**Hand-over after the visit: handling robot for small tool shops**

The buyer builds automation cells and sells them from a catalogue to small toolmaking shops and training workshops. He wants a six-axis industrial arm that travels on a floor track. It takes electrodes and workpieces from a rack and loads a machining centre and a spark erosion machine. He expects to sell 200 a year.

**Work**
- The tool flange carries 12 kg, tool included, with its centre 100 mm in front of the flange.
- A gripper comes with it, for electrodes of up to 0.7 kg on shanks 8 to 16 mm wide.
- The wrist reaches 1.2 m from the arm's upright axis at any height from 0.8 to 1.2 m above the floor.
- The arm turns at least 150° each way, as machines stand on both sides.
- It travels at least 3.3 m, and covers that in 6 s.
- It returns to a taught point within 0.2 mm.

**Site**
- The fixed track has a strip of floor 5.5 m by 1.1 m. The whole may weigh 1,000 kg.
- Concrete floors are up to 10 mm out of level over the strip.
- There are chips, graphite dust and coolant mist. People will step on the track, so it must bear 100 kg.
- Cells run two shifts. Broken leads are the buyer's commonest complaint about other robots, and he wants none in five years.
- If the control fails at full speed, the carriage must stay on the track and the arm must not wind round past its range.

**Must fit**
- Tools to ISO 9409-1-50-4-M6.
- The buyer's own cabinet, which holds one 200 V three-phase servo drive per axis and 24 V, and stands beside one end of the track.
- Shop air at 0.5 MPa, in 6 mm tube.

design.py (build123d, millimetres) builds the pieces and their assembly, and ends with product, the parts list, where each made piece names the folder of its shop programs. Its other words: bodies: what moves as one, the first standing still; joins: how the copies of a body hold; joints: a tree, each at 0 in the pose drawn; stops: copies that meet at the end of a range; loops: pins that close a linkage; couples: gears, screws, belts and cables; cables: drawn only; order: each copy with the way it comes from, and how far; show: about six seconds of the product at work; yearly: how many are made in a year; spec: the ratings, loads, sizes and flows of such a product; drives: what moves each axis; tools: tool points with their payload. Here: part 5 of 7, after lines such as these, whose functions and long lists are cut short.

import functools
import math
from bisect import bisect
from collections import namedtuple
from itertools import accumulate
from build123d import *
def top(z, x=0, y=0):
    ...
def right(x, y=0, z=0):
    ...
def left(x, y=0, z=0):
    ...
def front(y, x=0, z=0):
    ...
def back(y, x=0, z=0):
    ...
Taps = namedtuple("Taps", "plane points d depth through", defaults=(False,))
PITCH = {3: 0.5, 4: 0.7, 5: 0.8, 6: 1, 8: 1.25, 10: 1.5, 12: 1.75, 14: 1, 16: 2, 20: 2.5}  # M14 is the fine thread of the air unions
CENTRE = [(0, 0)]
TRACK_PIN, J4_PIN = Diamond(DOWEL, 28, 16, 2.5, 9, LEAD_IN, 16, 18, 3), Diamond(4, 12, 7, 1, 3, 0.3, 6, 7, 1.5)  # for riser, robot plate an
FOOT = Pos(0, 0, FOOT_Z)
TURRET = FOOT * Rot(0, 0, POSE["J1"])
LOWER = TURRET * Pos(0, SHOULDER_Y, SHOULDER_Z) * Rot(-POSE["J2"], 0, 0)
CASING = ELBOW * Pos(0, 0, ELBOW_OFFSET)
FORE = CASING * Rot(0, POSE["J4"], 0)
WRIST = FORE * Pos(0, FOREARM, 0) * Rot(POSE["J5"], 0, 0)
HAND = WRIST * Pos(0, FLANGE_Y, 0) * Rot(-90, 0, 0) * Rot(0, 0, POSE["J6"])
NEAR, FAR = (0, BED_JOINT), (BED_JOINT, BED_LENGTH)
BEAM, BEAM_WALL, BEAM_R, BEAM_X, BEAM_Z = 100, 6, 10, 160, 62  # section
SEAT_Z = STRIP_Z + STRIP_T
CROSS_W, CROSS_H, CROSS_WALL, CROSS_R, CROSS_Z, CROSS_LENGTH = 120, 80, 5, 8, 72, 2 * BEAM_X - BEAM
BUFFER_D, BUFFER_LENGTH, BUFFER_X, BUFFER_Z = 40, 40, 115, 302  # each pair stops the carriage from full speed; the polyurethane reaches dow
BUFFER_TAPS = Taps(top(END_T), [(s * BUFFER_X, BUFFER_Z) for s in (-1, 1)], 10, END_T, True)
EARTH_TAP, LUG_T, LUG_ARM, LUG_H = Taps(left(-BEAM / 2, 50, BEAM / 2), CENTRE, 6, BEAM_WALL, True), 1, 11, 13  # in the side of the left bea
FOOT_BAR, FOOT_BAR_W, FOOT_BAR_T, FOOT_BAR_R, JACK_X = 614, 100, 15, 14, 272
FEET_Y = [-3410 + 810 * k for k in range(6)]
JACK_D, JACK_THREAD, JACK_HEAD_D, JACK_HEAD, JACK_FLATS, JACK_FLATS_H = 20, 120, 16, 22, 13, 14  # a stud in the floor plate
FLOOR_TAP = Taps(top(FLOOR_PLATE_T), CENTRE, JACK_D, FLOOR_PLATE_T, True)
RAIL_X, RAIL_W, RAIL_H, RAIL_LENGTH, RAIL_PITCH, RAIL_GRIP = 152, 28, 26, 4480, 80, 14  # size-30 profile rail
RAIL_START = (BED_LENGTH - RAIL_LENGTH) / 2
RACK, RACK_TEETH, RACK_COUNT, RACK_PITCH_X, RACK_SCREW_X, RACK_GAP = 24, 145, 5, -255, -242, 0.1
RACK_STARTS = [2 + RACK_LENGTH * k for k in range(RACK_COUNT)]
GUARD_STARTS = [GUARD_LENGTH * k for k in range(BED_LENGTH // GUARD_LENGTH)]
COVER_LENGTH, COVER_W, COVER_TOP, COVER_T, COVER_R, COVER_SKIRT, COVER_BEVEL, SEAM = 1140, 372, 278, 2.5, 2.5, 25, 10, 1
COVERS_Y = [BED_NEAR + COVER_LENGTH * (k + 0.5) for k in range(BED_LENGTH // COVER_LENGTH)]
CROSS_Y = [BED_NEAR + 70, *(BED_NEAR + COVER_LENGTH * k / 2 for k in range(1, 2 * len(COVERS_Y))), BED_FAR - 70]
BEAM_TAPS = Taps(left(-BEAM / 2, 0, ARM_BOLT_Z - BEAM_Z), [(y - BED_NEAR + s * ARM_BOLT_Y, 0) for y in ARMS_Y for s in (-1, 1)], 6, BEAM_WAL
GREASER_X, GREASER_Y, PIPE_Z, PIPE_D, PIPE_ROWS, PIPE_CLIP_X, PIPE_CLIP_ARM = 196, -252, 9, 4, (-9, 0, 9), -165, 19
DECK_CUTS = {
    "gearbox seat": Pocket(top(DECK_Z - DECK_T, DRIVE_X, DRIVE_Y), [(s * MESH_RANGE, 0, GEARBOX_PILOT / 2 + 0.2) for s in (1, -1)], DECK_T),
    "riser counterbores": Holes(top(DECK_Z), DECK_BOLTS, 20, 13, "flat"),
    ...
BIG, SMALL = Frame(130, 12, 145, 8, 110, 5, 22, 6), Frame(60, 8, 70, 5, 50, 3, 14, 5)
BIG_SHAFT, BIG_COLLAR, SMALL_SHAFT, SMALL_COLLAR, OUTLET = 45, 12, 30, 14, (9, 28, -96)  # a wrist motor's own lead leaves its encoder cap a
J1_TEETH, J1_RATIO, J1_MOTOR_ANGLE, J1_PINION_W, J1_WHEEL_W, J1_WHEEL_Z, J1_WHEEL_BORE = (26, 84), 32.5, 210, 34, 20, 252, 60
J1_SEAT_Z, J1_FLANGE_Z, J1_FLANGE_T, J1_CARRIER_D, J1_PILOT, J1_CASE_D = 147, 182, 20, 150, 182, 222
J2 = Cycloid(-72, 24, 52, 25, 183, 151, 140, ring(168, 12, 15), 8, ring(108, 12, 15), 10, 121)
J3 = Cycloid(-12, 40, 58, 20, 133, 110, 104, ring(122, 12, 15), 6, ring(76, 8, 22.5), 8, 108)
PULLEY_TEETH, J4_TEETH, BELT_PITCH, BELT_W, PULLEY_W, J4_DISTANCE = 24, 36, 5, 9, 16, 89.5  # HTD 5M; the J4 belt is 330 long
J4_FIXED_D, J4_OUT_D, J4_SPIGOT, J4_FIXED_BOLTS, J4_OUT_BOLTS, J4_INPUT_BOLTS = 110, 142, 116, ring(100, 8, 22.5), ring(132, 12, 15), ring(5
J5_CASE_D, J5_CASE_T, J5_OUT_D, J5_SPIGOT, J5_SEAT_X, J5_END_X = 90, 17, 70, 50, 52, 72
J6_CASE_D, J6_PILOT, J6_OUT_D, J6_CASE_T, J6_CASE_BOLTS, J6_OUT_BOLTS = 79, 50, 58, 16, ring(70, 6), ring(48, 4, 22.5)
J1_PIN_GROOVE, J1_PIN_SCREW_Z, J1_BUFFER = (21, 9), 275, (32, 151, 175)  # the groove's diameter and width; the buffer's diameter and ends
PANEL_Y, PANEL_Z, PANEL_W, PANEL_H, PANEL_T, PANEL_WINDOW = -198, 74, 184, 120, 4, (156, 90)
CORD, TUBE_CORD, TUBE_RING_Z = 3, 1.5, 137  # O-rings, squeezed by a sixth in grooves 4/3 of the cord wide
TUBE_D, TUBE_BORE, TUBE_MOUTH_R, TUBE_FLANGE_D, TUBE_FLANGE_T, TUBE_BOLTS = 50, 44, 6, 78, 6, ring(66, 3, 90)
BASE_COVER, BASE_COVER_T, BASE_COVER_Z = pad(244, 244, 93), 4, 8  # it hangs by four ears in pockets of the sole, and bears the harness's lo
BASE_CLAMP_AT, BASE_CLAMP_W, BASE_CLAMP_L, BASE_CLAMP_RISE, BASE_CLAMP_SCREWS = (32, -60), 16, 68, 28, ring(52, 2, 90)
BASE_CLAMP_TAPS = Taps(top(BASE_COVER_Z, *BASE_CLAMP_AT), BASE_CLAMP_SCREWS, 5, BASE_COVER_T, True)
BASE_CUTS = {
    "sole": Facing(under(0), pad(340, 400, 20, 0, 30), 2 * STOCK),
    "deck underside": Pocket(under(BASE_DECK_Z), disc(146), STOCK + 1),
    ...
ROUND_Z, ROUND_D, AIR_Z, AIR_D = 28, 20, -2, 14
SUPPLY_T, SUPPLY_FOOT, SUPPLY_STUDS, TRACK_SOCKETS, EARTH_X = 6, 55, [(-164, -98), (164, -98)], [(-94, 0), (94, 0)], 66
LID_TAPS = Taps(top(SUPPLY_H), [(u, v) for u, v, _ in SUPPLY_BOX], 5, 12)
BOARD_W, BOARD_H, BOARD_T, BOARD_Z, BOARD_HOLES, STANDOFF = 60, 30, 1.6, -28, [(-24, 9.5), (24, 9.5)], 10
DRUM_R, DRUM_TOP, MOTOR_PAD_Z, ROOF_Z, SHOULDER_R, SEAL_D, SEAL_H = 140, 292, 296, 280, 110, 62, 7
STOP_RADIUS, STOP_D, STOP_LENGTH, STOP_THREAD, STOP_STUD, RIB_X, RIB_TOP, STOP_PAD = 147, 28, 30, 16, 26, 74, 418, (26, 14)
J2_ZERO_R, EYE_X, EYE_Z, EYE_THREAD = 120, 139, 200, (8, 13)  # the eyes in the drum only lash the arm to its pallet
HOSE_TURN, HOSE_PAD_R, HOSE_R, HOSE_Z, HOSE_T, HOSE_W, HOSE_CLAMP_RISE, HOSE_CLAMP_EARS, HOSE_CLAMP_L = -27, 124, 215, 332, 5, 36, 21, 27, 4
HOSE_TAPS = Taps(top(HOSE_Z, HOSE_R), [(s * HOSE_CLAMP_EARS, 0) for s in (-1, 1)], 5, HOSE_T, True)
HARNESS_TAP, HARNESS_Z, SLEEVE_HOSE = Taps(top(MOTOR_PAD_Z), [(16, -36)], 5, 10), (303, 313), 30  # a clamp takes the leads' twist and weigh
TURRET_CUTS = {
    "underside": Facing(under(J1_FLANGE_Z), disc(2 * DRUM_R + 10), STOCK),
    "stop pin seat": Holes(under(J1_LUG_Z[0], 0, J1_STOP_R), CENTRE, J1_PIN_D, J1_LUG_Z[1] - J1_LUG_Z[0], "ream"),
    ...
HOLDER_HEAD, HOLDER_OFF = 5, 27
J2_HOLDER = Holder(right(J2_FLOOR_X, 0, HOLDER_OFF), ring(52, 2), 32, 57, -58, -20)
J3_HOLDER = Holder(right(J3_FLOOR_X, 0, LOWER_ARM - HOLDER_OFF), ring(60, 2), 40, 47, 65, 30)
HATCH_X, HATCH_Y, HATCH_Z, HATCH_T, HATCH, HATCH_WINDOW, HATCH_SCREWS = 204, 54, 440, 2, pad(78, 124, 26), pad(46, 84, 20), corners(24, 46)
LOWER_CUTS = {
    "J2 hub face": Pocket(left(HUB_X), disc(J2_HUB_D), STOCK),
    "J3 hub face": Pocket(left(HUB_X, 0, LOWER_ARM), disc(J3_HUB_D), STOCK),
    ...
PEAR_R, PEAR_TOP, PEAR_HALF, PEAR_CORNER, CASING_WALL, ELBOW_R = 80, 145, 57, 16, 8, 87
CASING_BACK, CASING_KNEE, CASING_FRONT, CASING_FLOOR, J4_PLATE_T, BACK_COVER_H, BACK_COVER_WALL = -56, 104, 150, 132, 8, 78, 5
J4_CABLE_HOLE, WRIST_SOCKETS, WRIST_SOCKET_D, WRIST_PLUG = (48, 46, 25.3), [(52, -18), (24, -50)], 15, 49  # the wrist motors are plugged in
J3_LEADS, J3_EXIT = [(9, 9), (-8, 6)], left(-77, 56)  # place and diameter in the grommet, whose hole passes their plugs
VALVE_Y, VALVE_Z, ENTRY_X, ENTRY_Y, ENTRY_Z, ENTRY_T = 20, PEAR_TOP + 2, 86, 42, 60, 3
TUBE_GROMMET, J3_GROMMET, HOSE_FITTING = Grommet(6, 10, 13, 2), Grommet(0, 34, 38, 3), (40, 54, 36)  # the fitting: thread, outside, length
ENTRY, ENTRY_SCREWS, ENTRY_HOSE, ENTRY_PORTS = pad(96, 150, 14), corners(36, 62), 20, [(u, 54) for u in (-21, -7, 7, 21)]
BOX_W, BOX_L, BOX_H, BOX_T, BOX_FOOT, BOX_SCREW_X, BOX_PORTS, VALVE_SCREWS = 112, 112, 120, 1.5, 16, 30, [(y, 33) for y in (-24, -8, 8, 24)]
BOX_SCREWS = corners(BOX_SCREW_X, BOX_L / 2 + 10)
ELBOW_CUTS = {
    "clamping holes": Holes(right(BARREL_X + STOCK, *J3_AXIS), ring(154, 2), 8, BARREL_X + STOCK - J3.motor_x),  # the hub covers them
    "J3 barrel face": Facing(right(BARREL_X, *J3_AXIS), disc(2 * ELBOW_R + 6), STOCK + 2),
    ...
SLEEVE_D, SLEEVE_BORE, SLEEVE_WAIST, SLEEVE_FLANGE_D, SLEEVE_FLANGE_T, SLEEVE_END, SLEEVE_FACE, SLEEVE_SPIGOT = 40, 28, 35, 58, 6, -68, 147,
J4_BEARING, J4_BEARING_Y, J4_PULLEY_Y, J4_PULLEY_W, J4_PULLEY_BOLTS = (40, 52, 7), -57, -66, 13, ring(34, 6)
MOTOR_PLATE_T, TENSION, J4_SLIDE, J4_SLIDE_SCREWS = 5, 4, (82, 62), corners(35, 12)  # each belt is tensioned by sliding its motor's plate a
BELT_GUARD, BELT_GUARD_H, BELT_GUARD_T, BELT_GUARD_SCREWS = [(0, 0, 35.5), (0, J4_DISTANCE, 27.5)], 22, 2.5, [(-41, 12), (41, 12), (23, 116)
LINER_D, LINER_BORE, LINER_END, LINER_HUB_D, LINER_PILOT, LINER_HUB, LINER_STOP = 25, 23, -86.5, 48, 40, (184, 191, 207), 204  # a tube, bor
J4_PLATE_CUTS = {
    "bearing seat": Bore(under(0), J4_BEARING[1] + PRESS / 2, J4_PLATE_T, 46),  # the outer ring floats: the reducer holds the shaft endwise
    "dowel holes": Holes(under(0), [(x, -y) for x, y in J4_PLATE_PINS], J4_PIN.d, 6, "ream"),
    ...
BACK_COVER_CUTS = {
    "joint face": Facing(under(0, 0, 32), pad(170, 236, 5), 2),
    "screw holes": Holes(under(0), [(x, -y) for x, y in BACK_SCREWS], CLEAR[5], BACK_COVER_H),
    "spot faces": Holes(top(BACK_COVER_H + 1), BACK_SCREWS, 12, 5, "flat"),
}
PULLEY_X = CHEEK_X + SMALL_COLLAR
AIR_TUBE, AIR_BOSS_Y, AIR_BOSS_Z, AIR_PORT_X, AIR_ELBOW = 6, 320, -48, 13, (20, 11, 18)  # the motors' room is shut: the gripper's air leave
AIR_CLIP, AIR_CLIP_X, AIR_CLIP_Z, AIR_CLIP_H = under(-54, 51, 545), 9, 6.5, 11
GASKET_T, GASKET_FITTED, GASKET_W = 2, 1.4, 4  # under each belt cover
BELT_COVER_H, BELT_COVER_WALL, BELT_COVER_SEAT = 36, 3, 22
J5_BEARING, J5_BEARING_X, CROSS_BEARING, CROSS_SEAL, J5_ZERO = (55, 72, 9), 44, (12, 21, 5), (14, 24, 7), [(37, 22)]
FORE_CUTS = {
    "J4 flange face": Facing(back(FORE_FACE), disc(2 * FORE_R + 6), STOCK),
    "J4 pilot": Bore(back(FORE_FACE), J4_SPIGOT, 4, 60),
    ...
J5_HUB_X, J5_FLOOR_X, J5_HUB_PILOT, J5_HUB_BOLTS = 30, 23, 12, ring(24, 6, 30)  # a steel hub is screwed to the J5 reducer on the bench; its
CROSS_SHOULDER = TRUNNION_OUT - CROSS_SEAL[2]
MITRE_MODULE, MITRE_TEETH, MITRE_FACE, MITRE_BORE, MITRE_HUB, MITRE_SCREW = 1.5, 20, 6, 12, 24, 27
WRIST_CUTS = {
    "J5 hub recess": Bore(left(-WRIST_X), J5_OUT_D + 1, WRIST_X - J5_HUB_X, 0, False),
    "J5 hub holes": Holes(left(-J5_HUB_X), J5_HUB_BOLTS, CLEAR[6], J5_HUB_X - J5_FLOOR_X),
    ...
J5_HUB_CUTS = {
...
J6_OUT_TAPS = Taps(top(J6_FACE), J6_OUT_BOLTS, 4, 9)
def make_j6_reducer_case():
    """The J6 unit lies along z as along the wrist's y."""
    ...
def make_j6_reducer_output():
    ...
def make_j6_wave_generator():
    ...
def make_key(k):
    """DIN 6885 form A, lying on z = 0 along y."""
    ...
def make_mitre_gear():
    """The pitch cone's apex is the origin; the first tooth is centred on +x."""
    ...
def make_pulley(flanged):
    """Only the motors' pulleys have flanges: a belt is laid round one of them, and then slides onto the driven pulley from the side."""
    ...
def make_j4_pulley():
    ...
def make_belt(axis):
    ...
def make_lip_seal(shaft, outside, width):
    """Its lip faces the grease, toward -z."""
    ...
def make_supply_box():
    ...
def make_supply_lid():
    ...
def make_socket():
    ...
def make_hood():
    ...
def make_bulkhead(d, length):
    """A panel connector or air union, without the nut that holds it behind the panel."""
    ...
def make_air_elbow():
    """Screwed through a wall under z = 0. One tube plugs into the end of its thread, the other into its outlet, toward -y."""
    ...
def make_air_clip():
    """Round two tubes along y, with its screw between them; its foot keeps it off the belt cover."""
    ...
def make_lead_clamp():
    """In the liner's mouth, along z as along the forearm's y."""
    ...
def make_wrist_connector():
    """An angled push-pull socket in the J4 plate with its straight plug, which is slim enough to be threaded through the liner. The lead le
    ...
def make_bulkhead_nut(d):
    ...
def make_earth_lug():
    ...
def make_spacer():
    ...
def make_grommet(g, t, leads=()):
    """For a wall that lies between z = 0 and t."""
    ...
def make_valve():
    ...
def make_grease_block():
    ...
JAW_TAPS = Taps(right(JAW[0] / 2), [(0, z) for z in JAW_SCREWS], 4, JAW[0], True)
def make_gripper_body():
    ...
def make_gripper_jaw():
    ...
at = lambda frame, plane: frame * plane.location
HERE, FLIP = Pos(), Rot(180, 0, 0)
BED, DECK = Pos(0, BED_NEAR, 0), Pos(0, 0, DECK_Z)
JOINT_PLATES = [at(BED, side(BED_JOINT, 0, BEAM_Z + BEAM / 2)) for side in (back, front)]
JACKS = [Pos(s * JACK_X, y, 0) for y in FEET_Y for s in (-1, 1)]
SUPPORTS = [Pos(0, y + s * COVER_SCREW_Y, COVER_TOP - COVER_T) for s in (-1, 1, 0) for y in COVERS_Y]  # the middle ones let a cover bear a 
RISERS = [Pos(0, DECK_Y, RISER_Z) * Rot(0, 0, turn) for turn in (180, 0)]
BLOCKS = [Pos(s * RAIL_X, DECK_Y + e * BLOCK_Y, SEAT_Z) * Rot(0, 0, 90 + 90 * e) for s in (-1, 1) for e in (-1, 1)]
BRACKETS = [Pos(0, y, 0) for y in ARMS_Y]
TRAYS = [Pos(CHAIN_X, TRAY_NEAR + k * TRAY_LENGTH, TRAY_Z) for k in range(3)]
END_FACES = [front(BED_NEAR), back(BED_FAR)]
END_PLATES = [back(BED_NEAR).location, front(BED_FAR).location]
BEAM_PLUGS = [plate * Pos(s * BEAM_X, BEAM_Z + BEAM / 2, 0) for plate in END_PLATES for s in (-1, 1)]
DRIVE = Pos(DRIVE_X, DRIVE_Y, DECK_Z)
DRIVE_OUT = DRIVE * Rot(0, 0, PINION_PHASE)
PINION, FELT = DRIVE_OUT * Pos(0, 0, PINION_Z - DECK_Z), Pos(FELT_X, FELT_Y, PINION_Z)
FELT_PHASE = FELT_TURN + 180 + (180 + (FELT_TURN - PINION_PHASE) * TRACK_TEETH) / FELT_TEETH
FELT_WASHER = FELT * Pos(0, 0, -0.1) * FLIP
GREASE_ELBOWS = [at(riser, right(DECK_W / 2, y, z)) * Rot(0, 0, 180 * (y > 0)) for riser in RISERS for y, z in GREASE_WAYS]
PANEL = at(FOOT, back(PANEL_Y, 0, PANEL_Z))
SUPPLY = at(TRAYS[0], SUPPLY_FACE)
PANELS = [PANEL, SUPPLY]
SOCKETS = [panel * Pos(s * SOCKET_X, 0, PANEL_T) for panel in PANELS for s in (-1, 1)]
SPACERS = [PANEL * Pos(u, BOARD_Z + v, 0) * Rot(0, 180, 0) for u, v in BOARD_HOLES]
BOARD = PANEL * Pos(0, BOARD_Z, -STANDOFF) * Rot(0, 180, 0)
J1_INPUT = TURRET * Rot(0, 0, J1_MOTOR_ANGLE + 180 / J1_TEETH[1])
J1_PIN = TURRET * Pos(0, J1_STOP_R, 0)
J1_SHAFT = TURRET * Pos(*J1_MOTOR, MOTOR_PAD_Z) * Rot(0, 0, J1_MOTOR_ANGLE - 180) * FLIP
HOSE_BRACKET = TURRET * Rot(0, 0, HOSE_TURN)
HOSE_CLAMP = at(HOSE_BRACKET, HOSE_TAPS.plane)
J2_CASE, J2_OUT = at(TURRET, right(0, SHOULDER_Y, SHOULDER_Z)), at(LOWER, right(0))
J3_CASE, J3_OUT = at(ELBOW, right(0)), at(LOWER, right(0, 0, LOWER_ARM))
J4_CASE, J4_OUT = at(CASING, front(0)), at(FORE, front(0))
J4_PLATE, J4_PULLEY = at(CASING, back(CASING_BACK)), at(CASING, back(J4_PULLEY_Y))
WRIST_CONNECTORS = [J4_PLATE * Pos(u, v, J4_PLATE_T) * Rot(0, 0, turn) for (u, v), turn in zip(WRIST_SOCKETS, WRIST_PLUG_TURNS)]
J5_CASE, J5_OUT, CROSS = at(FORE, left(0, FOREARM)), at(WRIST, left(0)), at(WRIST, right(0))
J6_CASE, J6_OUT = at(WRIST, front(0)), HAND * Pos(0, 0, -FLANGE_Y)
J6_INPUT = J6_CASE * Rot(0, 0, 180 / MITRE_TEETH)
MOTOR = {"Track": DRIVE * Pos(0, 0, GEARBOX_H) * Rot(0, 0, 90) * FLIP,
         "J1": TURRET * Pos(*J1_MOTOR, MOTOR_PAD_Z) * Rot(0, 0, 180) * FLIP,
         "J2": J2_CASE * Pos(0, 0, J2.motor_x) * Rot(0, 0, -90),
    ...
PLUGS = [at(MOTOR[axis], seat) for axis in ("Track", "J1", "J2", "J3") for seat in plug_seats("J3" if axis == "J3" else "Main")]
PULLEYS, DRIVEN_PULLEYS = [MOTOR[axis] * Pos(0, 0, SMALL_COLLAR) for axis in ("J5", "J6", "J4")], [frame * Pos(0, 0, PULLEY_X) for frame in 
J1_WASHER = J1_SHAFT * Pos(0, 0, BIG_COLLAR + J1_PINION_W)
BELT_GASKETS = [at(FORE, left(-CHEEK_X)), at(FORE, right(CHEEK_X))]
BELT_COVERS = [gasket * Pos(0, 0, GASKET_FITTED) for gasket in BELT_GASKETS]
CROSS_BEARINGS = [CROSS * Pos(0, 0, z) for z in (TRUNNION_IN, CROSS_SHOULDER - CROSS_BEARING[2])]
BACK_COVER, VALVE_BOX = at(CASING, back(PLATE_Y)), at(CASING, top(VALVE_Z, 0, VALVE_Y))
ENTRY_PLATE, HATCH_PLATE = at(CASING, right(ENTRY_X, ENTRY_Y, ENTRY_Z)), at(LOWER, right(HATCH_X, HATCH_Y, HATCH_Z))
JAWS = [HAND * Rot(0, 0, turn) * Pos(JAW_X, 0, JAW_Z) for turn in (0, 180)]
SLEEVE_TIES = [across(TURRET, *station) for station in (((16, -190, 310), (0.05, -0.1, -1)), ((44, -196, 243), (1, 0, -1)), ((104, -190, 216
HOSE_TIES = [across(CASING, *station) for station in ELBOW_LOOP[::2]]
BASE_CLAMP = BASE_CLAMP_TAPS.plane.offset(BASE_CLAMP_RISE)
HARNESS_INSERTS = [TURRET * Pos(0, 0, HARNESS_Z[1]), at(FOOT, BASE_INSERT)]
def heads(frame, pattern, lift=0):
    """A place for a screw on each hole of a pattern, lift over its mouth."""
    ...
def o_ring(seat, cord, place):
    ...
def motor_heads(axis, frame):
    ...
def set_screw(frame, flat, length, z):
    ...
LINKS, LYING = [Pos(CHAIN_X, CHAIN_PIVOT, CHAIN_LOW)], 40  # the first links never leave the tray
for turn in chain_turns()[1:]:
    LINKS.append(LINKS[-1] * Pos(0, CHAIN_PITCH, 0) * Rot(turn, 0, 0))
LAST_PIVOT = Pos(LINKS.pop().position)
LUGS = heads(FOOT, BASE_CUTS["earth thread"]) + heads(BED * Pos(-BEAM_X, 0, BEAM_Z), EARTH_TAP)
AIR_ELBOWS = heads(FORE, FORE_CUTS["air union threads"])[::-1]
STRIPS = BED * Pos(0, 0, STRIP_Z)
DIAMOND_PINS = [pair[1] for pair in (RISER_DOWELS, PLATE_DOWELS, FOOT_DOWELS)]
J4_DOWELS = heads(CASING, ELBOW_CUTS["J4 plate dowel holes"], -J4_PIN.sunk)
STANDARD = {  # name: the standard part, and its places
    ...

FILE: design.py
    "Earth screw": ("ISO4762 M6x10", [lug * Pos(0, 0, LUG_T) for lug in LUGS]),
    "Board screw": ("ISO4762 M3x6", [spacer * Pos(0, 0, STANDOFF + BOARD_T) for spacer in SPACERS]),
    "Cable tube screw": ("ISO4762 M5x16", heads(FOOT, BASE_CUTS["cable tube threads"], TUBE_FLANGE_T)),
    "Base clamp screw": ("ISO4762 M5x60", heads(FOOT, BASE_CLAMP_TAPS, 2 * BASE_CLAMP_RISE)),
    "Base cover screw": ("ISO7380 M5x12", heads(FOOT, BASE_CUTS["cover threads"], BASE_COVER_T)),
    "Tube ring seal": o_ring(TUBE_D, TUBE_CORD, FOOT * Pos(0, 0, TUBE_RING_Z)),
    "J1 carrier screw": ("ISO4762 M10x35", heads(FOOT, BASE_CUTS["carrier holes"])),
    "J1 ring seal": o_ring(J1_PILOT, CORD, TURRET * Pos(0, 0, J1_RING_Z)),
    "J1 case screw": ("ISO4762 M10x40", heads(TURRET, TURRET_CUTS["J1 reducer threads"], J1_FLANGE_T)),
    "J1 wheel screw": ("ISO4762 M6x30", heads(J1_INPUT * Pos(0, 0, J1_WHEEL_Z), J1_WHEEL_HOLES)),
    "J1 motor screw": ("ISO4762 M8x25", motor_heads("J1", BIG)),
    "Hose bracket screw": ("ISO4762 M6x14", heads(TURRET, TURRET_CUTS["hose bracket threads"], HOSE_T)),
    "Hose clamp screw": ("ISO4762 M5x10", heads(HOSE_BRACKET, HOSE_TAPS, 4)),
    "Harness clamp screw": ("ISO4762 M5x25", heads(TURRET, HARNESS_TAP, HARNESS_Z[1] - MOTOR_PAD_Z)),
    "J1 stop screw": ("ISO4026 M8x20", [at(J1_PIN, front(J1_PIN_GROOVE[0] / 2 + 20, 0, J1_PIN_SCREW_Z))]),
    "Turret grease plug": ("ISO4026 M10x10", heads(TURRET, TURRET_CUTS["J1 grease ports"]) + heads(TURRET, TURRET_CUTS["J2 grease port"])),
    "J2 ring seal": o_ring(J2.pilot, CORD, J2_CASE * Pos(0, 0, J2.rear + RING_IN)),
    "J2 case screw": ("ISO4762 M8x40", heads(TURRET, TURRET_CUTS["J2 reducer threads"], J2.flange)),
    "J2 motor screw": ("ISO4762 M8x25", motor_heads("J2", BIG)),
    "J2 input screw": ("ISO4762 M6x110", [J2_CASE * Pos(0, 0, input_end(J2))]),
    "J2 output washer": ("ISO7089 M10", heads(LOWER, LOWER_CUTS["J2 holes"])),
    "J2 output screw": ("ISO4762 M10x40", heads(LOWER, LOWER_CUTS["J2 holes"], WASHERS[10][2])),
    "Hub grease plug": ("ISO4026 M10x10", heads(LOWER, LOWER_CUTS["J2 grease port"]) + heads(LOWER, LOWER_CUTS["J3 grease port"])),
    "Hatch screw": ("ISO7380 M5x10", heads(LOWER, LOWER_CUTS["hatch threads"], HATCH_T)),
    "J3 output washer": ("ISO7089 M8", heads(LOWER, LOWER_CUTS["J3 holes"])),
    "J3 output screw": ("ISO4762 M8x30", heads(LOWER, LOWER_CUTS["J3 holes"], WASHERS[8][2])),
    "Shoulder holder screw": ("ISO4762 M5x70", heads(LOWER, LOWER_CUTS["J2 hose holder threads"], J2_HOLDER.rise + HOLDER_HEAD)),
    "Elbow holder screw": ("ISO4762 M5x60", heads(LOWER, LOWER_CUTS["J3 hose holder threads"], J3_HOLDER.rise + HOLDER_HEAD)),
    "J3 ring seal": o_ring(J3.pilot, CORD, J3_CASE * Pos(0, 0, J3.rear + RING_IN)),
    "J3 case screw": ("ISO4762 M6x30", heads(CASING, ELBOW_CUTS["J3 reducer threads"], J3.flange)),
    "J3 motor screw": ("ISO4762 M8x25", motor_heads("J3", BIG)),
    "J3 input screw": ("ISO4762 M6x60", [J3_CASE * Pos(0, 0, input_end(J3))]),
    "Elbow grease plug": ("ISO4026 M10x10", heads(CASING, ELBOW_CUTS["J3 grease port"])),
    "Entry plate screw": ("ISO7380 M4x10", heads(CASING, ELBOW_CUTS["cable entry threads"], ENTRY_T)),
    "Valve screw": ("ISO4762 M4x16", [VALVE_BOX * Pos(u, v, BOX_T + 6) for u, v in VALVE_SCREWS]),
    "Valve hood screw": ("ISO7380 M4x10", [VALVE_BOX * Pos(u, v, BOX_T) for u, v in BOX_SCREWS]),
    "J4 reducer screw": ("ISO4762 M5x25", [at(CASING, back(CASING_FLOOR)) * Pos(u, v, 0) for u, v in J4_FIXED_BOLTS]),
    "J4 stop pin": ("ISO2338 16x80", heads(CASING, ELBOW_CUTS["J4 stop pin hole"], -28)),
    "J4 output screw": ("ISO4762 M5x35", heads(FORE, FORE_CUTS["J4 threads"], J4_OUT_T)),
    "J4 shaft screw": ("ISO4762 M3x12", heads(J4_CASE, J4_INPUT_TAPS, SLEEVE_FLANGE_T)),
    "J4 pulley screw": ("ISO4762 M3x16", heads(J4_PULLEY, J4_PULLEY_HOLES)),
    "J4 motor screw": ("ISO4762 M5x12", motor_heads("J4", SMALL)),
    "J4 tension screw": ("ISO4762 M5x14", heads(MOTOR["J4"], J4_SLIDE_TAPS, J4_PLATE_T)),
    "J4 plate dowel": ("ISO2338 4x12", [J4_DOWELS[0]]),
    "Belt guard screw": ("ISO7380 M4x10", heads(J4_PLATE, J4_PLATE_CUTS["guard threads"], BELT_GUARD_T)),
    "J4 plate screw": ("ISO4762 M5x20", heads(CASING, ELBOW_CUTS["J4 plate threads"], J4_PLATE_T)),
    "Back cover screw": ("ISO4762 M5x90", heads(BACK_COVER, BACK_COVER_CUTS["spot faces"], -BACK_COVER_CUTS["spot faces"].depth)),
    "Wrist motor screw": ("ISO4762 M5x14", motor_heads("J5", SMALL) + motor_heads("J6", SMALL)),
    "Motor plate screw": ("ISO4762 M4x12", heads(FORE, FORE_CUTS["J5 motor plate threads"], MOTOR_PLATE_T) + heads(FORE, FORE_CUTS["J6 motor plate threads"], MOTOR_PLATE_T)),
    "Pulley set screw": ("ISO4026 M4x10", [set_screw(pulley, SMALL.shaft / 2 - CROSS_FLAT, 10, PULLEY_W / 2) for pulley in PULLEYS + DRIVEN_PULLEYS]),
    "Belt cover screw": ("ISO4762 M4x30", [p for side in ("left", "right") for p in heads(FORE, FORE_CUTS[f"{side} cover threads"], GASKET_FITTED + BELT_COVER_SEAT)]),
    "Air clip screw": ("ISO4762 M4x20", heads(FORE, FORE_CUTS["air clip thread"], AIR_CLIP_H)),
    "Drain plug": ("ISO4026 M6x8", heads(FORE, FORE_CUTS["drain"], -0.5)),
    "J5 case screw": ("ISO4762 M3x25", heads(FORE, FORE_CUTS["J5 reducer threads"], J5_CASE_T)),
    "J5 output screw": ("ISO4762 M3x12", heads(J5_OUT, J5_HUB_CUTS["counterbores"], -J5_HUB_CUTS["counterbores"].depth)),
    "J5 hub screw": ("ISO4762 M6x14", heads(J5_OUT, J5_HUB_CUTS["housing threads"], J5_HUB_X - J5_FLOOR_X)),
    "Trunnion screw": ("ISO4762 M4x25", heads(CROSS, TRUNNION_HOLES)),
    "Mitre set screw": ("ISO4026 M4x6", [set_screw(frame, MITRE_BORE / 2 - CROSS_FLAT, 6, MITRE_SCREW) for frame in (CROSS, J6_INPUT)]),
    "Wrist grease plug": ("ISO4026 M6x8", heads(WRIST, WRIST_CUTS["grease port"], -0.5) + heads(WRIST, WRIST_CUTS["grease outlet"], -0.5)),
    "J6 case screw": ("ISO4762 M4x25", heads(WRIST, WRIST_CUTS["J6 reducer threads"], J6_CASE_T)),
    "Tool flange screw": ("ISO4762 M4x16", heads(HAND, TOOL_CUTS["counterbores"], -TOOL_CUTS["counterbores"].depth)),
    "Tool dowel": ("ISO2338 6x12", heads(HAND, TOOL_CUTS["dowel hole"], -6)),
    "Adapter screw": ("ISO4762 M6x20", heads(HAND, TOOL_CUTS["tool threads"], ADAPTER_GRIP)),
    "Gripper dowel": ("ISO2338 3x8", [HAND * Pos(GRIPPER_PIN_X, 0, STEM_END - 1)]),
    "Gripper screw": ("ISO4762 M8x65", [HAND * Pos(0, 0, STEM_GRIP) * FLIP]),
    "Finger screw": ("ISO4762 M4x20", [p for jaw in JAWS for p in heads(jaw, JAW_TAPS, FINGER_ROOT)]),
}


def fitted(name):
    return many(make_standard(STANDARD[name][0]), STANDARD[name][1])


def many(piece, places):
    return [place * piece for place in places]


if __name__ == "__main__":
    main_rotor, wrist_rotor = make_rotor("Main"), make_rotor("Wrist")
    assembly = Compound(children=[
        BED * Pos(-BEAM_X, 0, BEAM_Z) * make_left_beam(),  # Left beam-1
        BED * Pos(BEAM_X, 0, BEAM_Z) * make_right_beam(),  # Right beam-1
        BED * Pos(-BEAM_X, 0, BEAM_Z) * make_far_left_beam(),  # Far left beam-1
        BED * Pos(BEAM_X, 0, BEAM_Z) * make_far_right_beam(),  # Far right beam-1
        *many(make_joint_plate(), JOINT_PLATES),  # Joint plate
        *many(make_cross_member(), [Pos(0, y, CROSS_Z) for y in CROSS_Y]),  # Cross member
        STRIPS * make_rack_strip(),  # Rack strip-1
        STRIPS * make_rail_strip(),  # Rail strip-1
        STRIPS * make_far_rack_strip(),  # Far rack strip-1
        STRIPS * make_far_rail_strip(),  # Far rail strip-1
        *many(make_foot_bar(), [Pos(0, y, BEAM_Z - FOOT_BAR_T) for y in FEET_Y]),  # Foot bar
        *many(make_beam_plug(), BEAM_PLUGS),  # Beam plug
        *many(make_end_plate(), END_PLATES),  # End plate
        *many(make_cover_support(), SUPPORTS),  # Cover support
        *many(make_levelling_screw(), [jack * Pos(0, 0, 0.2) for jack in JACKS]),  # Levelling screw
        *many(make_floor_plate(), JACKS),  # Floor plate
        *many(make_rail(), [BED * Pos(s * RAIL_X, RAIL_START, SEAT_Z) for s in (-1, 1)]),  # Guide rail
        *many(make_rack(), [BED * Pos(RACK_PITCH_X, y, SEAT_Z) for y in RACK_STARTS]),  # Rack
        *many(make_rack_guard(), [BED * Pos(0, y, SEAT_Z) for y in GUARD_STARTS]),  # Rack guard
        *many(make_checker_cover(), [Pos(0, y, COVER_TOP) for y in COVERS_Y]),  # Checker cover
        *many(make_buffer(BUFFER_D, BUFFER_LENGTH, 10, 18), [face.location * Pos(u, v, 0) for face in END_FACES for u, v in BUFFER_TAPS.points]),  # Buffer
        *many(make_tray_bracket(), BRACKETS),  # Tray bracket
        *many(make_tray(), TRAYS),  # Tray
        TRAYS[0] * make_supply_bracket(),  # Supply bracket-1
        TRAYS[0] * make_supply_box(),  # Supply box-1
        TRAYS[0] * make_supply_lid(),  # Supply lid-1
        LINKS[0] * make_chain_end(1),  # Chain anchor-1
        *many(make_chain_link(), LINKS),  # Chain link
        LAST_PIVOT * make_chain_end(0),  # Chain end-1
        *many(make_cable_clamp(), [LINKS[0], LAST_PIVOT]),  # Cable clamp
        *many(make_guide_block(), BLOCKS),  # Guide block
        *many(make_riser(), RISERS),  # Riser
        *many(make_grease_elbow(), GREASE_ELBOWS),  # Grease elbow
        HERE * make_carriage_plate(),  # Carriage plate-1

        DECK * make_robot_plate(),  # Robot plate-1
        *many(make_diamond_pin(TRACK_PIN), DIAMOND_PINS),  # Diamond pin
        HERE * make_pinion_guard(),  # Pinion guard-1
        HERE * make_chain_bracket(),  # Chain bracket-1
        DECK * Pos(GREASER_X, GREASER_Y, 0) * make_grease_block(),  # Grease block-1
        DECK_CUTS["pipe clip thread"].plane.location * make_pipe_clip(),  # Pipe clip-1
        DRIVE * make_gearbox(),  # Gearbox housing-1
        DRIVE_OUT * make_gearbox_output(),  # Gearbox output-1
        DRIVE * Rot(0, 0, 90) * make_gearbox_input(),  # Gearbox input-1
        PINION * make_track_pinion(),  # Track pinion-1
        FELT * make_felt_axle(),  # Felt axle-1
        FELT * Rot(0, 0, FELT_PHASE) * make_felt_wheel(),  # Felt wheel-1
        *many(make_shaft_washer(), [J1_WASHER, FELT_WASHER]),  # Shaft washer
        *many(make_motor("Main"), [MOTOR["Track"], MOTOR["J1"], MOTOR["J2"]]),  # Main motor
        *many(main_rotor, [MOTOR["Track"], J1_SHAFT, J2_CASE * Pos(0, 0, J2.motor_x)]),  # Main rotor
        *many(make_motor_plug(), PLUGS),  # Motor plug
        FOOT * make_base(),  # Base-1
        FOOT * make_cable_tube(),  # Cable tube-1
        FOOT * make_base_cover(),  # Base cover-1
        *many(make_base_clamp_half(), [at(FOOT, BASE_CLAMP) * side for side in (HERE, FLIP)]),  # Base clamp half
        *many(make_harness_insert(), HARNESS_INSERTS),  # Harness insert
        PANEL * make_connector_panel(),  # Connector panel-1
        *many(make_socket(), SOCKETS),  # Socket
        *many(make_hood(), SOCKETS[:2]),  # Plug hood
        *many(make_bulkhead(ROUND_D, 52), [panel * Pos(0, ROUND_Z, PANEL_T) for panel in PANELS]),  # Signal connector
        *many(make_bulkhead_nut(ROUND_D), [panel * Pos(0, ROUND_Z, 0) * FLIP for panel in PANELS]),  # Signal connector nut
        *many(make_bulkhead(ROUND_D, 26), [SUPPLY * Pos(u, v, PANEL_T) for u, v in TRACK_SOCKETS]),  # Track socket
        *many(make_bulkhead_nut(ROUND_D), [SUPPLY * Pos(u, v, 0) * FLIP for u, v in TRACK_SOCKETS]),  # Track socket nut
        *many(make_bulkhead(AIR_D, 22), [panel * Pos(0, AIR_Z, PANEL_T) for panel in PANELS]),  # Air union
        *many(make_bulkhead_nut(AIR_D), [panel * Pos(0, AIR_Z, 0) * FLIP for panel in PANELS]),  # Air union nut
        *many(make_spacer(), SPACERS),  # Board spacer
        *many(make_earth_lug(), LUGS),  # Earth lug
        BOARD * make_battery_board(),  # Battery board-1
        FOOT * make_j1_reducer_carrier(),  # J1 reducer carrier-1
        TURRET * make_j1_reducer_case(),  # J1 reducer case-1
        J1_INPUT * make_j1_reducer_input(),  # J1 reducer input-1
        J1_INPUT * Pos(0, 0, J1_WHEEL_Z) * make_j1_wheel(),  # J1 wheel-1
        J1_SHAFT * Pos(0, 0, BIG_COLLAR) * make_j1_pinion(),  # J1 pinion-1
        TURRET * make_turret(),  # Turret-1
        HOSE_BRACKET * make_hose_bracket(),  # Hose bracket-1
        HOSE_CLAMP * make_hose_clamp(),  # Hose clamp-1
        TURRET * make_harness_clamp(),  # Harness clamp-1
        TURRET * Pos(0, 0, ROOF_Z) * make_lip_seal(TUBE_D, SEAL_D, SEAL_H),  # Cable tube seal-1
        at(TURRET, TURRET_CUTS["stop pad thread"].plane) * make_buffer(*STOP_PAD, 8, 12),  # Stop pad-1
        J2_CASE * make_cycloid_case(J2),  # J2 reducer case-1
        J2_OUT * make_cycloid_output(J2),  # J2 reducer output-1
        J2_CASE * make_cycloid_input(J2),  # J2 reducer input-1
        LOWER * make_lower_arm(),  # Lower arm-1
        *many(make_stop_pin(), heads(LOWER, LOWER_CUTS["stop pin threads"])),  # Stop pin
        J1_PIN * make_j1_stop_pin(),  # J1 stop pin-1
        J1_PIN * make_j1_buffer(),  # J1 buffer-1
        *many(make_eyebolt(), heads(TURRET, TURRET_CUTS["left eyebolt thread"]) + heads(TURRET, TURRET_CUTS["right eyebolt thread"])),  # Eyebolt
        at(LOWER, J2_HOLDER.floor) * make_hose_holder(J2_HOLDER),  # Shoulder hose holder-1
        at(LOWER, J3_HOLDER.floor) * make_hose_holder(J3_HOLDER),  # Elbow hose holder-1
        *many(make_cable_tie(J3_HOLDER.hose), HOSE_TIES),  # Hose tie
        *many(make_cable_tie(SLEEVE_HOSE), SLEEVE_TIES),  # Sleeve tie
        HATCH_PLATE * make_arm_hatch(),  # Arm hatch-1
        J3_CASE * make_cycloid_case(J3),  # J3 reducer case-1
        J3_OUT * make_cycloid_output(J3),  # J3 reducer output-1
        J3_CASE * make_cycloid_input(J3),  # J3 reducer input-1
        MOTOR["J3"] * make_motor("J3"),  # J3 motor-1
        J3_CASE * Pos(0, 0, J3.motor_x) * make_rotor("J3"),  # J3 rotor-1
        CASING * make_elbow(),  # Elbow-1
        ENTRY_PLATE * make_cable_entry_plate(),  # Cable entry plate-1
        ENTRY_PLATE * Pos(0, ENTRY_HOSE, ENTRY_T) * make_hose_fitting(),  # Hose fitting-1
        ENTRY_PLATE * Pos(0, ENTRY_HOSE, 0) * FLIP * make_bulkhead_nut(HOSE_FITTING[0]),  # Hose fitting nut-1
        at(CASING, J3_EXIT.offset(-CASING_WALL)) * make_grommet(J3_GROMMET, CASING_WALL, J3_LEADS),  # J3 grommet-1
        *many(make_grommet(TUBE_GROMMET, ENTRY_T), [ENTRY_PLATE * Pos(u, v, 0) for u, v in ENTRY_PORTS]),  # Entry grommet
        VALVE_BOX * make_valve_pan(),  # Valve pan-1
        *many(make_grommet(TUBE_GROMMET, BOX_T), [at(VALVE_BOX, right(BOX_W / 2 - BOX_T, y, z + BOX_T)) for y, z in BOX_PORTS]),  # Valve grommet
        VALVE_BOX * Pos(0, 0, BOX_T) * make_valve(),  # Valve-1
        VALVE_BOX * make_valve_hood(),  # Valve hood-1
        J4_PLATE * make_j4_plate(),  # J4 plate-1
        J4_DOWELS[1] * make_diamond_pin(J4_PIN),  # J4 diamond pin-1
        BACK_COVER * make_back_cover(),  # Back cover-1
        MOTOR["J4"] * make_motor("J4"),  # J4 motor-1
        MOTOR["J4"] * make_rotor("J4"),  # J4 rotor-1
        MOTOR["J4"] * make_j4_motor_plate(),  # J4 motor plate-1
        J4_PULLEY * make_j4_pulley(),  # J4 pulley-1
        J4_PLATE * Pos(0, 0, SMALL_COLLAR - MOTOR_PLATE_T + PULLEY_W / 2) * make_belt("J4"),  # J4 belt-1
        BACK_COVER * make_belt_guard(),  # Belt guard-1
        *many(make_wrist_connector(), WRIST_CONNECTORS),  # Wrist connector
        *many(make_bulkhead_nut(WRIST_SOCKET_D), [place * Pos(0, 0, -J4_PLATE_T) * FLIP for place in WRIST_CONNECTORS]),  # Wrist connector nut
        J4_CASE * make_j4_shaft(),  # J4 shaft-1
        J4_OUT * Pos(0, 0, LINER_END) * make_j4_liner(),  # J4 liner-1
        J4_OUT * make_liner_hub(),  # Liner hub-1
        J4_OUT * make_lead_clamp(),  # Lead clamp-1
        J4_PLATE * Pos(*J4_CABLE_HOLE[:2], 0) * make_cable_bush(),  # Cable bush-1
        at(CASING, back(J4_BEARING_Y)) * make_bearing_ring(J4_BEARING, True),  # J4 bearing outer-1
        at(CASING, back(J4_BEARING_Y)) * make_bearing_ring(J4_BEARING, False),  # J4 bearing inner-1
        J4_CASE * make_j4_reducer_fixed(),  # J4 reducer case-1
        J4_OUT * make_j4_reducer_output(),  # J4 reducer output-1
        J4_CASE * make_j4_wave_generator(),  # J4 wave generator-1
        FORE * make_forearm(),  # Forearm-1
        *many(make_motor_plate(), [MOTOR["J5"], MOTOR["J6"]]),  # Motor plate
        *many(make_motor("Wrist"), [MOTOR["J5"], MOTOR["J6"]]),  # Wrist motor
        *many(wrist_rotor, [MOTOR["J5"], MOTOR["J6"]]),  # Wrist rotor
        *many(make_pulley(True), PULLEYS),  # Pulley
        *many(make_pulley(False), DRIVEN_PULLEYS),  # Driven pulley
        at(FORE, left(-PULLEY_X - PULLEY_W / 2)) * make_belt("J5"),  # J5 belt-1
        at(FORE, right(PULLEY_X + PULLEY_W / 2)) * make_belt("J6"),  # J6 belt-1
        *many(make_belt_gasket(), BELT_GASKETS),  # Belt gasket
        *many(make_belt_cover(), BELT_COVERS),  # Belt cover
        *many(make_air_elbow(), AIR_ELBOWS),  # Air elbow
        at(FORE, AIR_CLIP) * make_air_clip(),  # Air clip-1
        J5_CASE * make_j5_reducer_case(),  # J5 reducer case-1
        J5_OUT * make_j5_reducer_output(),  # J5 reducer output-1
        J5_CASE * make_j5_wave_generator(),  # J5 wave generator-1
        J5_OUT * make_j5_hub(),  # J5 hub-1
        WRIST * make_wrist_housing(),  # Wrist housing-1
        CROSS * make_j5_trunnion(),  # J5 trunnion-1
        CROSS * Pos(0, 0, J5_BEARING_X) * make_bearing_ring(J5_BEARING, True),  # J5 bearing outer-1
        CROSS * Pos(0, 0, J5_BEARING_X) * make_bearing_ring(J5_BEARING, False),  # J5 bearing inner-1
        *many(make_bearing_ring(CROSS_BEARING, True), CROSS_BEARINGS),  # Cross bearing outer
        *many(make_bearing_ring(CROSS_BEARING, False), CROSS_BEARINGS),  # Cross bearing inner
        CROSS * make_cross_shaft(),  # Cross shaft-1
        at(CROSS, keyseat(MITRE_KEY).plane) * make_key(MITRE_KEY),  # Mitre key-1
        at(CROSS, keyseat(PULLEY_KEY).plane) * make_key(PULLEY_KEY),  # Pulley key-1
        CROSS * Pos(0, 0, CROSS_SHOULDER) * make_lip_seal(*CROSS_SEAL),  # Cross shaft seal-1
        *many(make_mitre_gear(), [CROSS, J6_INPUT]),  # Mitre gear
        J6_CASE * make_j6_reducer_case(),  # J6 reducer case-1
        J6_OUT * make_j6_reducer_output(),  # J6 reducer output-1
        J6_INPUT * make_j6_wave_generator(),  # J6 wave generator-1
        HAND * make_tool_flange(),  # Tool flange-1
        HAND * make_gripper_adapter(),  # Gripper adapter-1
        HAND * Pos(0, 0, STEM_END) * make_gripper_body(),  # Gripper body-1
        *many(make_gripper_jaw(), JAWS),  # Gripper jaw
        *many(make_finger(), [jaw * Pos(JAW[0] / 2, 0, 0) * Rot(90, 0, 0) for jaw in JAWS]),  # Finger
        *fitted("Levelling nut"),  # Levelling nut
        *fitted("Jacking nut"),  # Jacking nut
        *fitted("Bed dowel"),  # Bed dowel
        *fitted("Bed screw"),  # Bed screw
        *fitted("Bed nut"),  # Bed nut
        *fitted("End plate screw"),  # End plate screw
        *fitted("Rail screw"),  # Rail screw
        *fitted("Rack screw"),  # Rack screw
        *fitted("Rack guard screw"),  # Rack guard screw
        *fitted("Cover screw"),  # Cover screw
        *fitted("Tray bracket screw"),  # Tray bracket screw
        *fitted("Tray screw"),  # Tray screw
        *fitted("Tray stud"),  # Tray stud
        *fitted("Tray stud nut"),  # Tray stud nut
        *fitted("Tray jacking nut"),  # Tray jacking nut
        *fitted("Chain anchor screw"),  # Chain anchor screw
        *fitted("Chain anchor nut"),  # Chain anchor nut
        *fitted("Supply box screw"),  # Supply box screw
        *fitted("Supply lid screw"),  # Supply lid screw
        *fitted("Chain end screw"),  # Chain end screw
        *fitted("Block screw"),  # Block screw
        *fitted("Riser screw"),  # Riser screw
        *fitted("Deck dowel"),  # Deck dowel
        *fitted("Robot plate screw"),  # Robot plate screw
        *fitted("Robot dowel"),  # Robot dowel
        *fitted("Foot washer"),  # Foot washer
        *fitted("Foot screw"),  # Foot screw
        *fitted("Gearbox screw"),  # Gearbox screw
        *fitted("Backlash screw"),  # Backlash screw
        *fitted("Track motor screw"),  # Track motor screw
        *fitted("Track pinion screw"),  # Track pinion screw
        *fitted("Felt axle screw"),  # Felt axle screw
        *fitted("Pinion screw"),  # Pinion screw
        *fitted("Pinion guard screw"),  # Pinion guard screw
        *fitted("Chain bracket screw"),  # Chain bracket screw
        *fitted("Grease block screw"),  # Grease block screw
        *fitted("Pipe clip screw"),  # Pipe clip screw
        *fitted("Panel screw"),  # Panel screw
        *fitted("Socket screw"),  # Socket screw
        *fitted("Earth screw"),  # Earth screw
        *fitted("Board screw"),  # Board screw
        *fitted("Cable tube screw"),  # Cable tube screw
        *fitted("Base clamp screw"),  # Base clamp screw
        *fitted("Base cover screw"),  # Base cover screw
        *fitted("Tube ring seal"),  # Tube ring seal
        *fitted("J1 carrier screw"),  # J1 carrier screw
        *fitted("J1 ring seal"),  # J1 ring seal
        *fitted("J1 case screw"),  # J1 case screw
        *fitted("J1 wheel screw"),  # J1 wheel screw
        *fitted("J1 motor screw"),  # J1 motor screw
        *fitted("Hose bracket screw"),  # Hose bracket screw
        *fitted("Hose clamp screw"),  # Hose clamp screw
        *fitted("Harness clamp screw"),  # Harness clamp screw
        *fitted("J1 stop screw"),  # J1 stop screw
        *fitted("Turret grease plug"),  # Turret grease plug
        *fitted("J2 ring seal"),  # J2 ring seal
        *fitted("J2 case screw"),  # J2 case screw
        *fitted("J2 motor screw"),  # J2 motor screw
        *fitted("J2 input screw"),  # J2 input screw
        *fitted("J2 output washer"),  # J2 output washer
        *fitted("J2 output screw"),  # J2 output screw
        *fitted("Hub grease plug"),  # Hub grease plug
        *fitted("Hatch screw"),  # Hatch screw
        *fitted("J3 output washer"),  # J3 output washer
        *fitted("J3 output screw"),  # J3 output screw
        *fitted("Shoulder holder screw"),  # Shoulder holder screw
        *fitted("Elbow holder screw"),  # Elbow holder screw
        *fitted("J3 ring seal"),  # J3 ring seal
        *fitted("J3 case screw"),  # J3 case screw
        *fitted("J3 motor screw"),  # J3 motor screw
        *fitted("J3 input screw"),  # J3 input screw
        *fitted("Elbow grease plug"),  # Elbow grease plug
        *fitted("Entry plate screw"),  # Entry plate screw
        *fitted("Valve screw"),  # Valve screw
        *fitted("Valve hood screw"),  # Valve hood screw
        *fitted("J4 reducer screw"),  # J4 reducer screw
        *fitted("J4 stop pin"),  # J4 stop pin
        *fitted("J4 output screw"),  # J4 output screw
        *fitted("J4 shaft screw"),  # J4 shaft screw
        *fitted("J4 pulley screw"),  # J4 pulley screw
        *fitted("J4 motor screw"),  # J4 motor screw
        *fitted("J4 tension screw"),  # J4 tension screw
        *fitted("J4 plate dowel"),  # J4 plate dowel
        *fitted("Belt guard screw"),  # Belt guard screw
        *fitted("J4 plate screw"),  # J4 plate screw
        *fitted("Back cover screw"),  # Back cover screw
        *fitted("Wrist motor screw"),  # Wrist motor screw
        *fitted("Motor plate screw"),  # Motor plate screw
        *fitted("Pulley set screw"),  # Pulley set screw
        *fitted("Belt cover screw"),  # Belt cover screw
        *fitted("Air clip screw"),  # Air clip screw
        *fitted("Drain plug"),  # Drain plug
        *fitted("J5 case screw"),  # J5 case screw
        *fitted("J5 output screw"),  # J5 output screw
        *fitted("J5 hub screw"),  # J5 hub screw
        *fitted("Trunnion screw"),  # Trunnion screw
        *fitted("Mitre set screw"),  # Mitre set screw
        *fitted("Wrist grease plug"),  # Wrist grease plug
        *fitted("J6 case screw"),  # J6 case screw
        *fitted("Tool flange screw"),  # Tool flange screw
        *fitted("Tool dowel"),  # Tool dowel
        *fitted("Adapter screw"),  # Adapter screw
        *fitted("Gripper dowel"),  # Gripper dowel
        *fitted("Gripper screw"),  # Gripper screw
        *fitted("Finger screw"),  # Finger screw
    ])


# ================================================================ the product

BLUE, BLACK, GREY, BRIGHT = "#2b7fd0 paint", "#2d2e31 paint", "#858a8f paint", "steel"
S235, C45, GEAR_STEEL, DC01, IRON, A356, AL6061 = "mild steel S235", "steel C45", "case-hardening steel 16MnCr5", "steel DC01", "cast iron", "aluminium A356", "aluminium 6061-T6"  # the foundry delivers A356 in temper T6


def threads(*patterns):
    return [{"male": False, "d": t.d, "pitch": PITCH[t.d], "from": tuple(t.plane.from_local_coords((u, v, 0))), "to": tuple(t.plane.from_local_coords((u, v, -t.depth)))}
            for t in patterns if isinstance(t, Taps) for u, v in t.points]


def stud(d, z0, z1, pitch=None, male=True):
    return [{"male": male, "d": d, "pitch": pitch or PITCH[d], "from": (0, 0, z0), "to": (0, 0, z1)}]


def made(material, finish, **more):
    return {"material": material, "finish": finish, **more}


def bought(name, grams, finish=BRIGHT, **more):
    return {"bought": name, "grams": grams, "finish": finish, **more}


def standard_finish(name, standard):
    if name in ("Levelling nut", "Jacking nut"):
        return {"finish": "blackened steel"}
    return {"finish": "zinc steel"} if standard.startswith(("ISO7380", "ROD")) or name in ("Back cover screw", "Panel screw", "Elbow grease plug") else {}


def plug_threads(kind):
    return [{**t, "pitch": 1} for t in threads(*(Taps(seat, CENTRE, 20, 8) for seat in plug_seats(kind)))]


MAIN_MOTOR = "AC servo motor 130 frame 200 V 2 kW 6.4 Nm, 3000 rpm (5000 at most), with 24 V brake and absolute encoder"
J3_MOTOR = "AC servo motor 130 frame 200 V 1 kW 3.2 Nm, 3000 rpm (5000 at most), with 24 V brake and absolute encoder"
J4_MOTOR = "AC servo motor 60 frame 200 V 400 W 1.27 Nm, 3000 rpm (6500 at most), with 24 V brake and absolute encoder"
WRIST_MOTOR = "AC servo motor 60 frame 200 V 200 W 0.64 Nm, 3000 rpm (6500 at most), with 24 V brake, absolute encoder and its own torsion-rated lead and plug"
GEARBOX, GUIDE = "planetary gearbox size 100, 10:1, 100 Nm (160 at most), long output housing with a flange", "linear guide size 30, rail 4480 with two sealed blocks, greased from above through an O-ring"
FELT_UNIT = "felt lubricating pinion, module 2, 18 teeth, on a hollow axle for a through screw, with a side inlet"
J1_UNIT, J2_UNIT, J3_UNIT = "hollow cycloidal reducer 490 Nm, 32.5:1, sealed", "cycloidal reducer 600 Nm, 121:1, sealed", "cycloidal reducer 245 Nm, 108:1, sealed"
J4_UNIT, J5_UNIT, J6_UNIT = "hollow strain wave reducer size 32, 50:1, sealed, output bearing for 580 Nm", "strain wave reducer size 20 with input shaft and output bearing, 80:1, 34 Nm (74 at most), sealed", "strain wave reducer size 17, 50:1, sealed, with a keyed input shaft"
HEAVY_PLUG, GRIPPER_UNIT = "modular heavy-duty connector size 10B, three modules (for power 9 poles of 40 A and 12 of 10 A, for encoders 36 of 10 A), latched and keyed, with a strain relief for its leads", "parallel gripper: double-acting air cylinder, bore 20, jaws linked by rack and pinion"
TERMINAL_BOX = "die-cast terminal box 260 x 144 x 122, IP65, with gasketed lid, earth terminal and split cable entry frame, cut out to order"
DRAG_CHAIN = "drag chain 45 x 125, pitch 67, R125, self-supporting to 2.5 m, with end brackets and their cable clamps"
SHAFT_END = threads(Taps(top(BIG_SHAFT), CENTRE, 6, 18))

pieces = {
    "Left beam": made(S235, BLACK, threads=threads(*within(NEAR, BEAM_TAPS), EARTH_TAP)),
    "Far left beam": made(S235, BLACK, threads=threads(*within(FAR, BEAM_TAPS))),
    "Right beam": made(S235, BLACK),
    "Far right beam": made(S235, BLACK),
    "Joint plate": made(S235, BLACK),
    "Cross member": made(S235, BLACK),
    "Rack strip": made(S235, BLACK),
    "Rail strip": made(S235, BLACK),
    "Far rack strip": made(S235, BLACK),
    "Far rail strip": made(S235, BLACK),
    "Foot bar": made(S235, BLACK),
    "Beam plug": made(S235, BLACK),
    "End plate": made(S235, BLACK),
    "Cover support": made(S235, BLACK),
    "Levelling screw": made(C45, "blackened steel", threads=stud(JACK_D, 0, JACK_THREAD)),
    "Floor plate": made(S235, BLACK, threads=threads(FLOOR_TAP)),
    "Rack": made(C45, "blackened steel"),
    "Rack guard": made(DC01, GREY),
    "Checker cover": made(DC01, GREY),
    "Tray bracket": made(S235, BLACK),
    "Tray": made(DC01, BLACK),
    "Supply bracket": made(S235, BLACK),
    "Riser": made(S235, BLACK),
    "Carriage plate": made(S235, "#45484c paint"),
    "Robot plate": made(S235, BLACK),
    "Pinion guard": made(DC01, "#45484c paint"),
    "Chain bracket": made(S235, BLACK),
    "Track pinion": made(GEAR_STEEL, BRIGHT),
    "Shaft washer": made(C45, "blackened steel"),
    "Base": made(IRON, BLUE),
    "Cable tube": made(S235, BRIGHT),
    "Base cover": made(S235, "zinc steel"),
    "Connector panel": made(S235, BLACK),
    "Battery board": made("FR4", "green plastic"),
    "J1 wheel": made(GEAR_STEEL, BRIGHT),
    "J1 pinion": made(GEAR_STEEL, BRIGHT),
    "Turret": made(IRON, BLUE),
    "J1 stop pin": made("alloy steel 42CrMo4", "blackened steel"),  # quenched and tempered as sold, so that it bends and does not break
    "Hose bracket": made(S235, BLACK),
    "Lower arm": made(A356, BLUE, threads=threads(LOWER_CUTS["stop pin threads"])),
    "Stop pin": made(C45, "blackened steel", threads=stud(STOP_THREAD, -STOP_RELIEF[1], -STOP_STUD)),
    "Arm hatch": made(DC01, BLUE),
    "Elbow": made(A356, BLUE),
    "Cable entry plate": made(S235, BLUE),
    "Valve pan": made(DC01, "#b9b7b4 paint"),
    "Valve hood": made(DC01, "#b9b7b4 paint"),
    "J4 plate": made(AL6061, BLUE),
    "Back cover": made(A356, BLUE),
    "J4 motor plate": made(S235, "zinc steel"),
    "Belt guard": made("PA12", "black plastic"),
    "J4 shaft": made(C45, BRIGHT),
    "J4 liner": made("stainless steel 304", "stainless steel"),
    "Cable bush": made("phenolic laminate", "#6b4a2b plastic"),
    "Liner hub": made(AL6061, "aluminium"),
    "Forearm": made(A356, BLUE),
    "Motor plate": made(S235, "zinc steel"),
    "Belt cover": made("PC-ABS", BLUE),
    "Belt gasket": made("foam", "black rubber"),  # closed-cell NBR, squeezed by three tenths
    "Wrist housing": made(AL6061, BLUE),
    "J5 trunnion": made(C45, BRIGHT),
    "J5 hub": made(C45, BRIGHT),
    "Cross shaft": made(C45, BRIGHT),
    "Tool flange": made("stainless steel 303", "stainless steel"),
    "Gripper adapter": made(AL6061, "aluminium"),
    "Finger": made(AL6061, "aluminium"),
}
pieces = {name: {"folder": name.lower().replace(" ", "_"), **piece} for name, piece in pieces.items()} | {
    "Guide rail": bought(GUIDE, 20000),
    "Guide block": bought(GUIDE, 880, threads=threads(BLOCK_TAPS)),
    "Diamond pin": bought("diamond locating pin 12 x 28 with collar 16, hardened and ground, shank m6, head e7 with lands of 2.5", 22),
    "J4 diamond pin": bought("diamond locating pin 4 x 12 with collar 6, hardened and ground, shank m6, head d7 with lands of 1", 1),
    "Buffer": bought("polyurethane buffer 40 x 40, 90 Shore A, with M10 stud", 103, "#b5b09a plastic", material="TPU", threads=stud(10, 0, -18)),

    "Stop pad": bought("polyurethane buffer 26 x 14 with M8 stud", 18, "#c9c4b4 plastic", material="TPU", threads=stud(8, 0, -12)),
    "J1 buffer": bought("polyurethane bush 25 x 32 x 24, 90 Shore A", 9, "#c9c4b4 plastic", material="TPU"),
    "Chain link": bought(DRAG_CHAIN, 190, "#3c3d40 plastic", material="PA6-GF30"),
    "Chain anchor": bought(DRAG_CHAIN, 150, "#3c3d40 plastic", material="PA6-GF30"),
    "Chain end": bought(DRAG_CHAIN, 150, "#3c3d40 plastic", material="PA6-GF30"),
    "Cable clamp": bought(DRAG_CHAIN, 70, "#3c3d40 plastic", material="PA6-GF30"),
    "Hose clamp": bought("split block clamp for 32 mm corrugated hose, 40 long, with ribs that lock in the hose", 45, "black plastic", material="PA6"),
    "Shoulder hose holder": bought("swivel holder for 32 mm corrugated hose, hinged, with a rib in which the hose turns but cannot slide, on two stand-offs", 22, "black plastic", material="PA6"),
    "Elbow hose holder": bought("swivel holder for 40 mm corrugated hose, hinged, with a rib in which the hose turns but cannot slide, on two stand-offs", 22, "black plastic", material="PA6"),
    "Hose tie": bought("cable tie 4.8 x 200, natural", 1, "white plastic", material="PA6"),
    "Sleeve tie": bought("cable tie 4.8 x 160, black", 1, "black plastic", material="PA6"),
    "Eyebolt": bought("eyebolt DIN 580 M8, for lashing", 60, "zinc steel", threads=stud(EYE_THREAD[0], 0, -EYE_THREAD[1])),
    "Harness clamp": bought("stand-off clamp for a 38 mm insert", 14, "black plastic", material="PA6"),
    "Base clamp half": bought("half of a split block clamp for a 38 mm insert, for two M5", 20, "black plastic", material="PA6"),
    "Harness insert": bought("split rubber clamping insert for eleven leads of 5 to 11 mm, for a 38 bore", 11, "black rubber", material="rubber NBR"),
    "Pipe clip": bought("clip for three 4 mm pipes", 6, "black plastic", material="PA6"),
    "Grease block": bought("grease distributor with one nipple, for a hand gun, and five metered outlets for 4 mm pipe", 130, "brass"),
    "Grease elbow": bought("swivel elbow M10 for 4 mm pipe", 18, "brass", threads=stud(10, 0, -8)),
    "Gearbox housing": bought(GEARBOX, 4400, "#3a3a3c paint", threads=threads(*GEARBOX_TAPS)),
    "Gearbox output": bought(GEARBOX, 1800, threads=threads(OUTPUT_TAPS)),
    "Gearbox input": bought(GEARBOX, 500),
    "Felt wheel": bought(FELT_UNIT, 10, "#c9c4b4 plastic", material="felt"),
    "Felt axle": bought(FELT_UNIT, 100),
    "Main motor": bought(MAIN_MOTOR, 6800, BLACK, threads=plug_threads("Main")),
    "Main rotor": bought(MAIN_MOTOR, 2500, threads=SHAFT_END),
    "J3 motor": bought(J3_MOTOR, 5500, BLACK, threads=plug_threads("J3")),
    "J3 rotor": bought(J3_MOTOR, 2000, threads=SHAFT_END),
    "J4 motor": bought(J4_MOTOR, 1300, BLACK),
    "J4 rotor": bought(J4_MOTOR, 400),
    "Wrist motor": bought(WRIST_MOTOR, 1100, BLACK),
    "Wrist rotor": bought(WRIST_MOTOR, 300),
    "Motor plug": bought("M23 angled motor connector, 630 V 30 A, keyed", 130, "nickel", threads=stud(20, 0, -7, 1)),
    "Socket": bought(HEAVY_PLUG, 190, "#a9aaa8 paint"),
    "Plug hood": bought(HEAVY_PLUG, 260, "#a9aaa8 paint"),
    "Signal connector": bought("round 12-pole panel connector M20 with plug, 60 V 3 A", 70, "nickel", threads=stud(ROUND_D, 0, -PANEL_T - 12, 1)),
    "Signal connector nut": bought("lock nut M20x1", 8, "nickel", threads=stud(ROUND_D, 0, 4, 1, False)),
    "Track socket": bought("M23 panel connector, keyed, M20 thread: one for power and brake, 630 V 30 A, one for the encoder", 60, "nickel", threads=stud(ROUND_D, 0, -PANEL_T - 12, 1)),
    "Track socket nut": bought("lock nut M20x1", 8, "nickel", threads=stud(ROUND_D, 0, 4, 1, False)),
    "Supply box": bought(TERMINAL_BOX, 1600, BLACK, material="aluminium A380", threads=threads(SUPPLY_TAPS, LID_TAPS)),
    "Supply lid": bought(TERMINAL_BOX, 550, BLACK, material="aluminium A380"),
    "Air union": bought("push-in bulkhead union for 6 mm tube, M14x1", 20, "nickel", threads=stud(AIR_D, 0, -PANEL_T - 12, 1)),
    "Air union nut": bought("lock nut M14x1", 4, "nickel", threads=stud(AIR_D, 0, 4, 1, False)),
    "Air elbow": bought("swivelling push-in bulkhead elbow for 6 mm tube, M14x1, with a seal under its hexagon", 28, "nickel", threads=stud(AIR_D, 0, -AIR_ELBOW[0])),
    "Air clip": bought("twin clip for 6 mm tube", 3, "black plastic", material="PA6"),
    "Lead clamp": bought("split rubber clamping insert for four leads of 6 and 7 mm, for a 23 bore", 5, "black rubber", material="rubber NBR"),
    "Earth lug": bought("crimped ring terminal M6, angled, for 4 mm2", 3, "nickel"),
    "Board spacer": bought("hexagon spacer M3 x 10, male and female", 2, "brass", threads=stud(3, 0, -PANEL_T) + stud(3, STANDOFF, STANDOFF - 7, male=False)),
    "Cable tube seal": bought("rotary shaft seal 50 x 62 x 7", 12, "black rubber", material="rubber NBR"),
    "Cross shaft seal": bought("rotary shaft seal 14 x 24 x 7", 4, "black rubber", material="rubber NBR"),
    "J1 reducer carrier": bought(J1_UNIT, 7500, threads=threads(J1_CARRIER_TAPS)),
    "J1 reducer case": bought(J1_UNIT, 5600),
    "J1 reducer input": bought(J1_UNIT, 1400, threads=threads(J1_SLEEVE_TAPS)),
    "J2 reducer case": bought(J2_UNIT, 3300),
    "J2 reducer output": bought(J2_UNIT, 5600, threads=threads(output_taps(J2))),
    "J2 reducer input": bought(J2_UNIT, 400),
    "J3 reducer case": bought(J3_UNIT, 1300),
    "J3 reducer output": bought(J3_UNIT, 2500, threads=threads(output_taps(J3))),
    "J3 reducer input": bought(J3_UNIT, 280),
    "J4 reducer case": bought(J4_UNIT, 1200, threads=threads(J4_FIXED_TAPS)),
    "J4 reducer output": bought(J4_UNIT, 1350),
    "J4 wave generator": bought(J4_UNIT, 550, threads=threads(J4_INPUT_TAPS)),
    "J5 reducer case": bought(J5_UNIT, 320),
    "J5 reducer output": bought(J5_UNIT, 510, threads=threads(J5_OUT_TAPS)),
    "J5 wave generator": bought(J5_UNIT, 150),
    "J6 reducer case": bought(J6_UNIT, 340),
    "J6 reducer output": bought(J6_UNIT, 260, threads=threads(J6_OUT_TAPS)),
    "J6 wave generator": bought(J6_UNIT, 100),
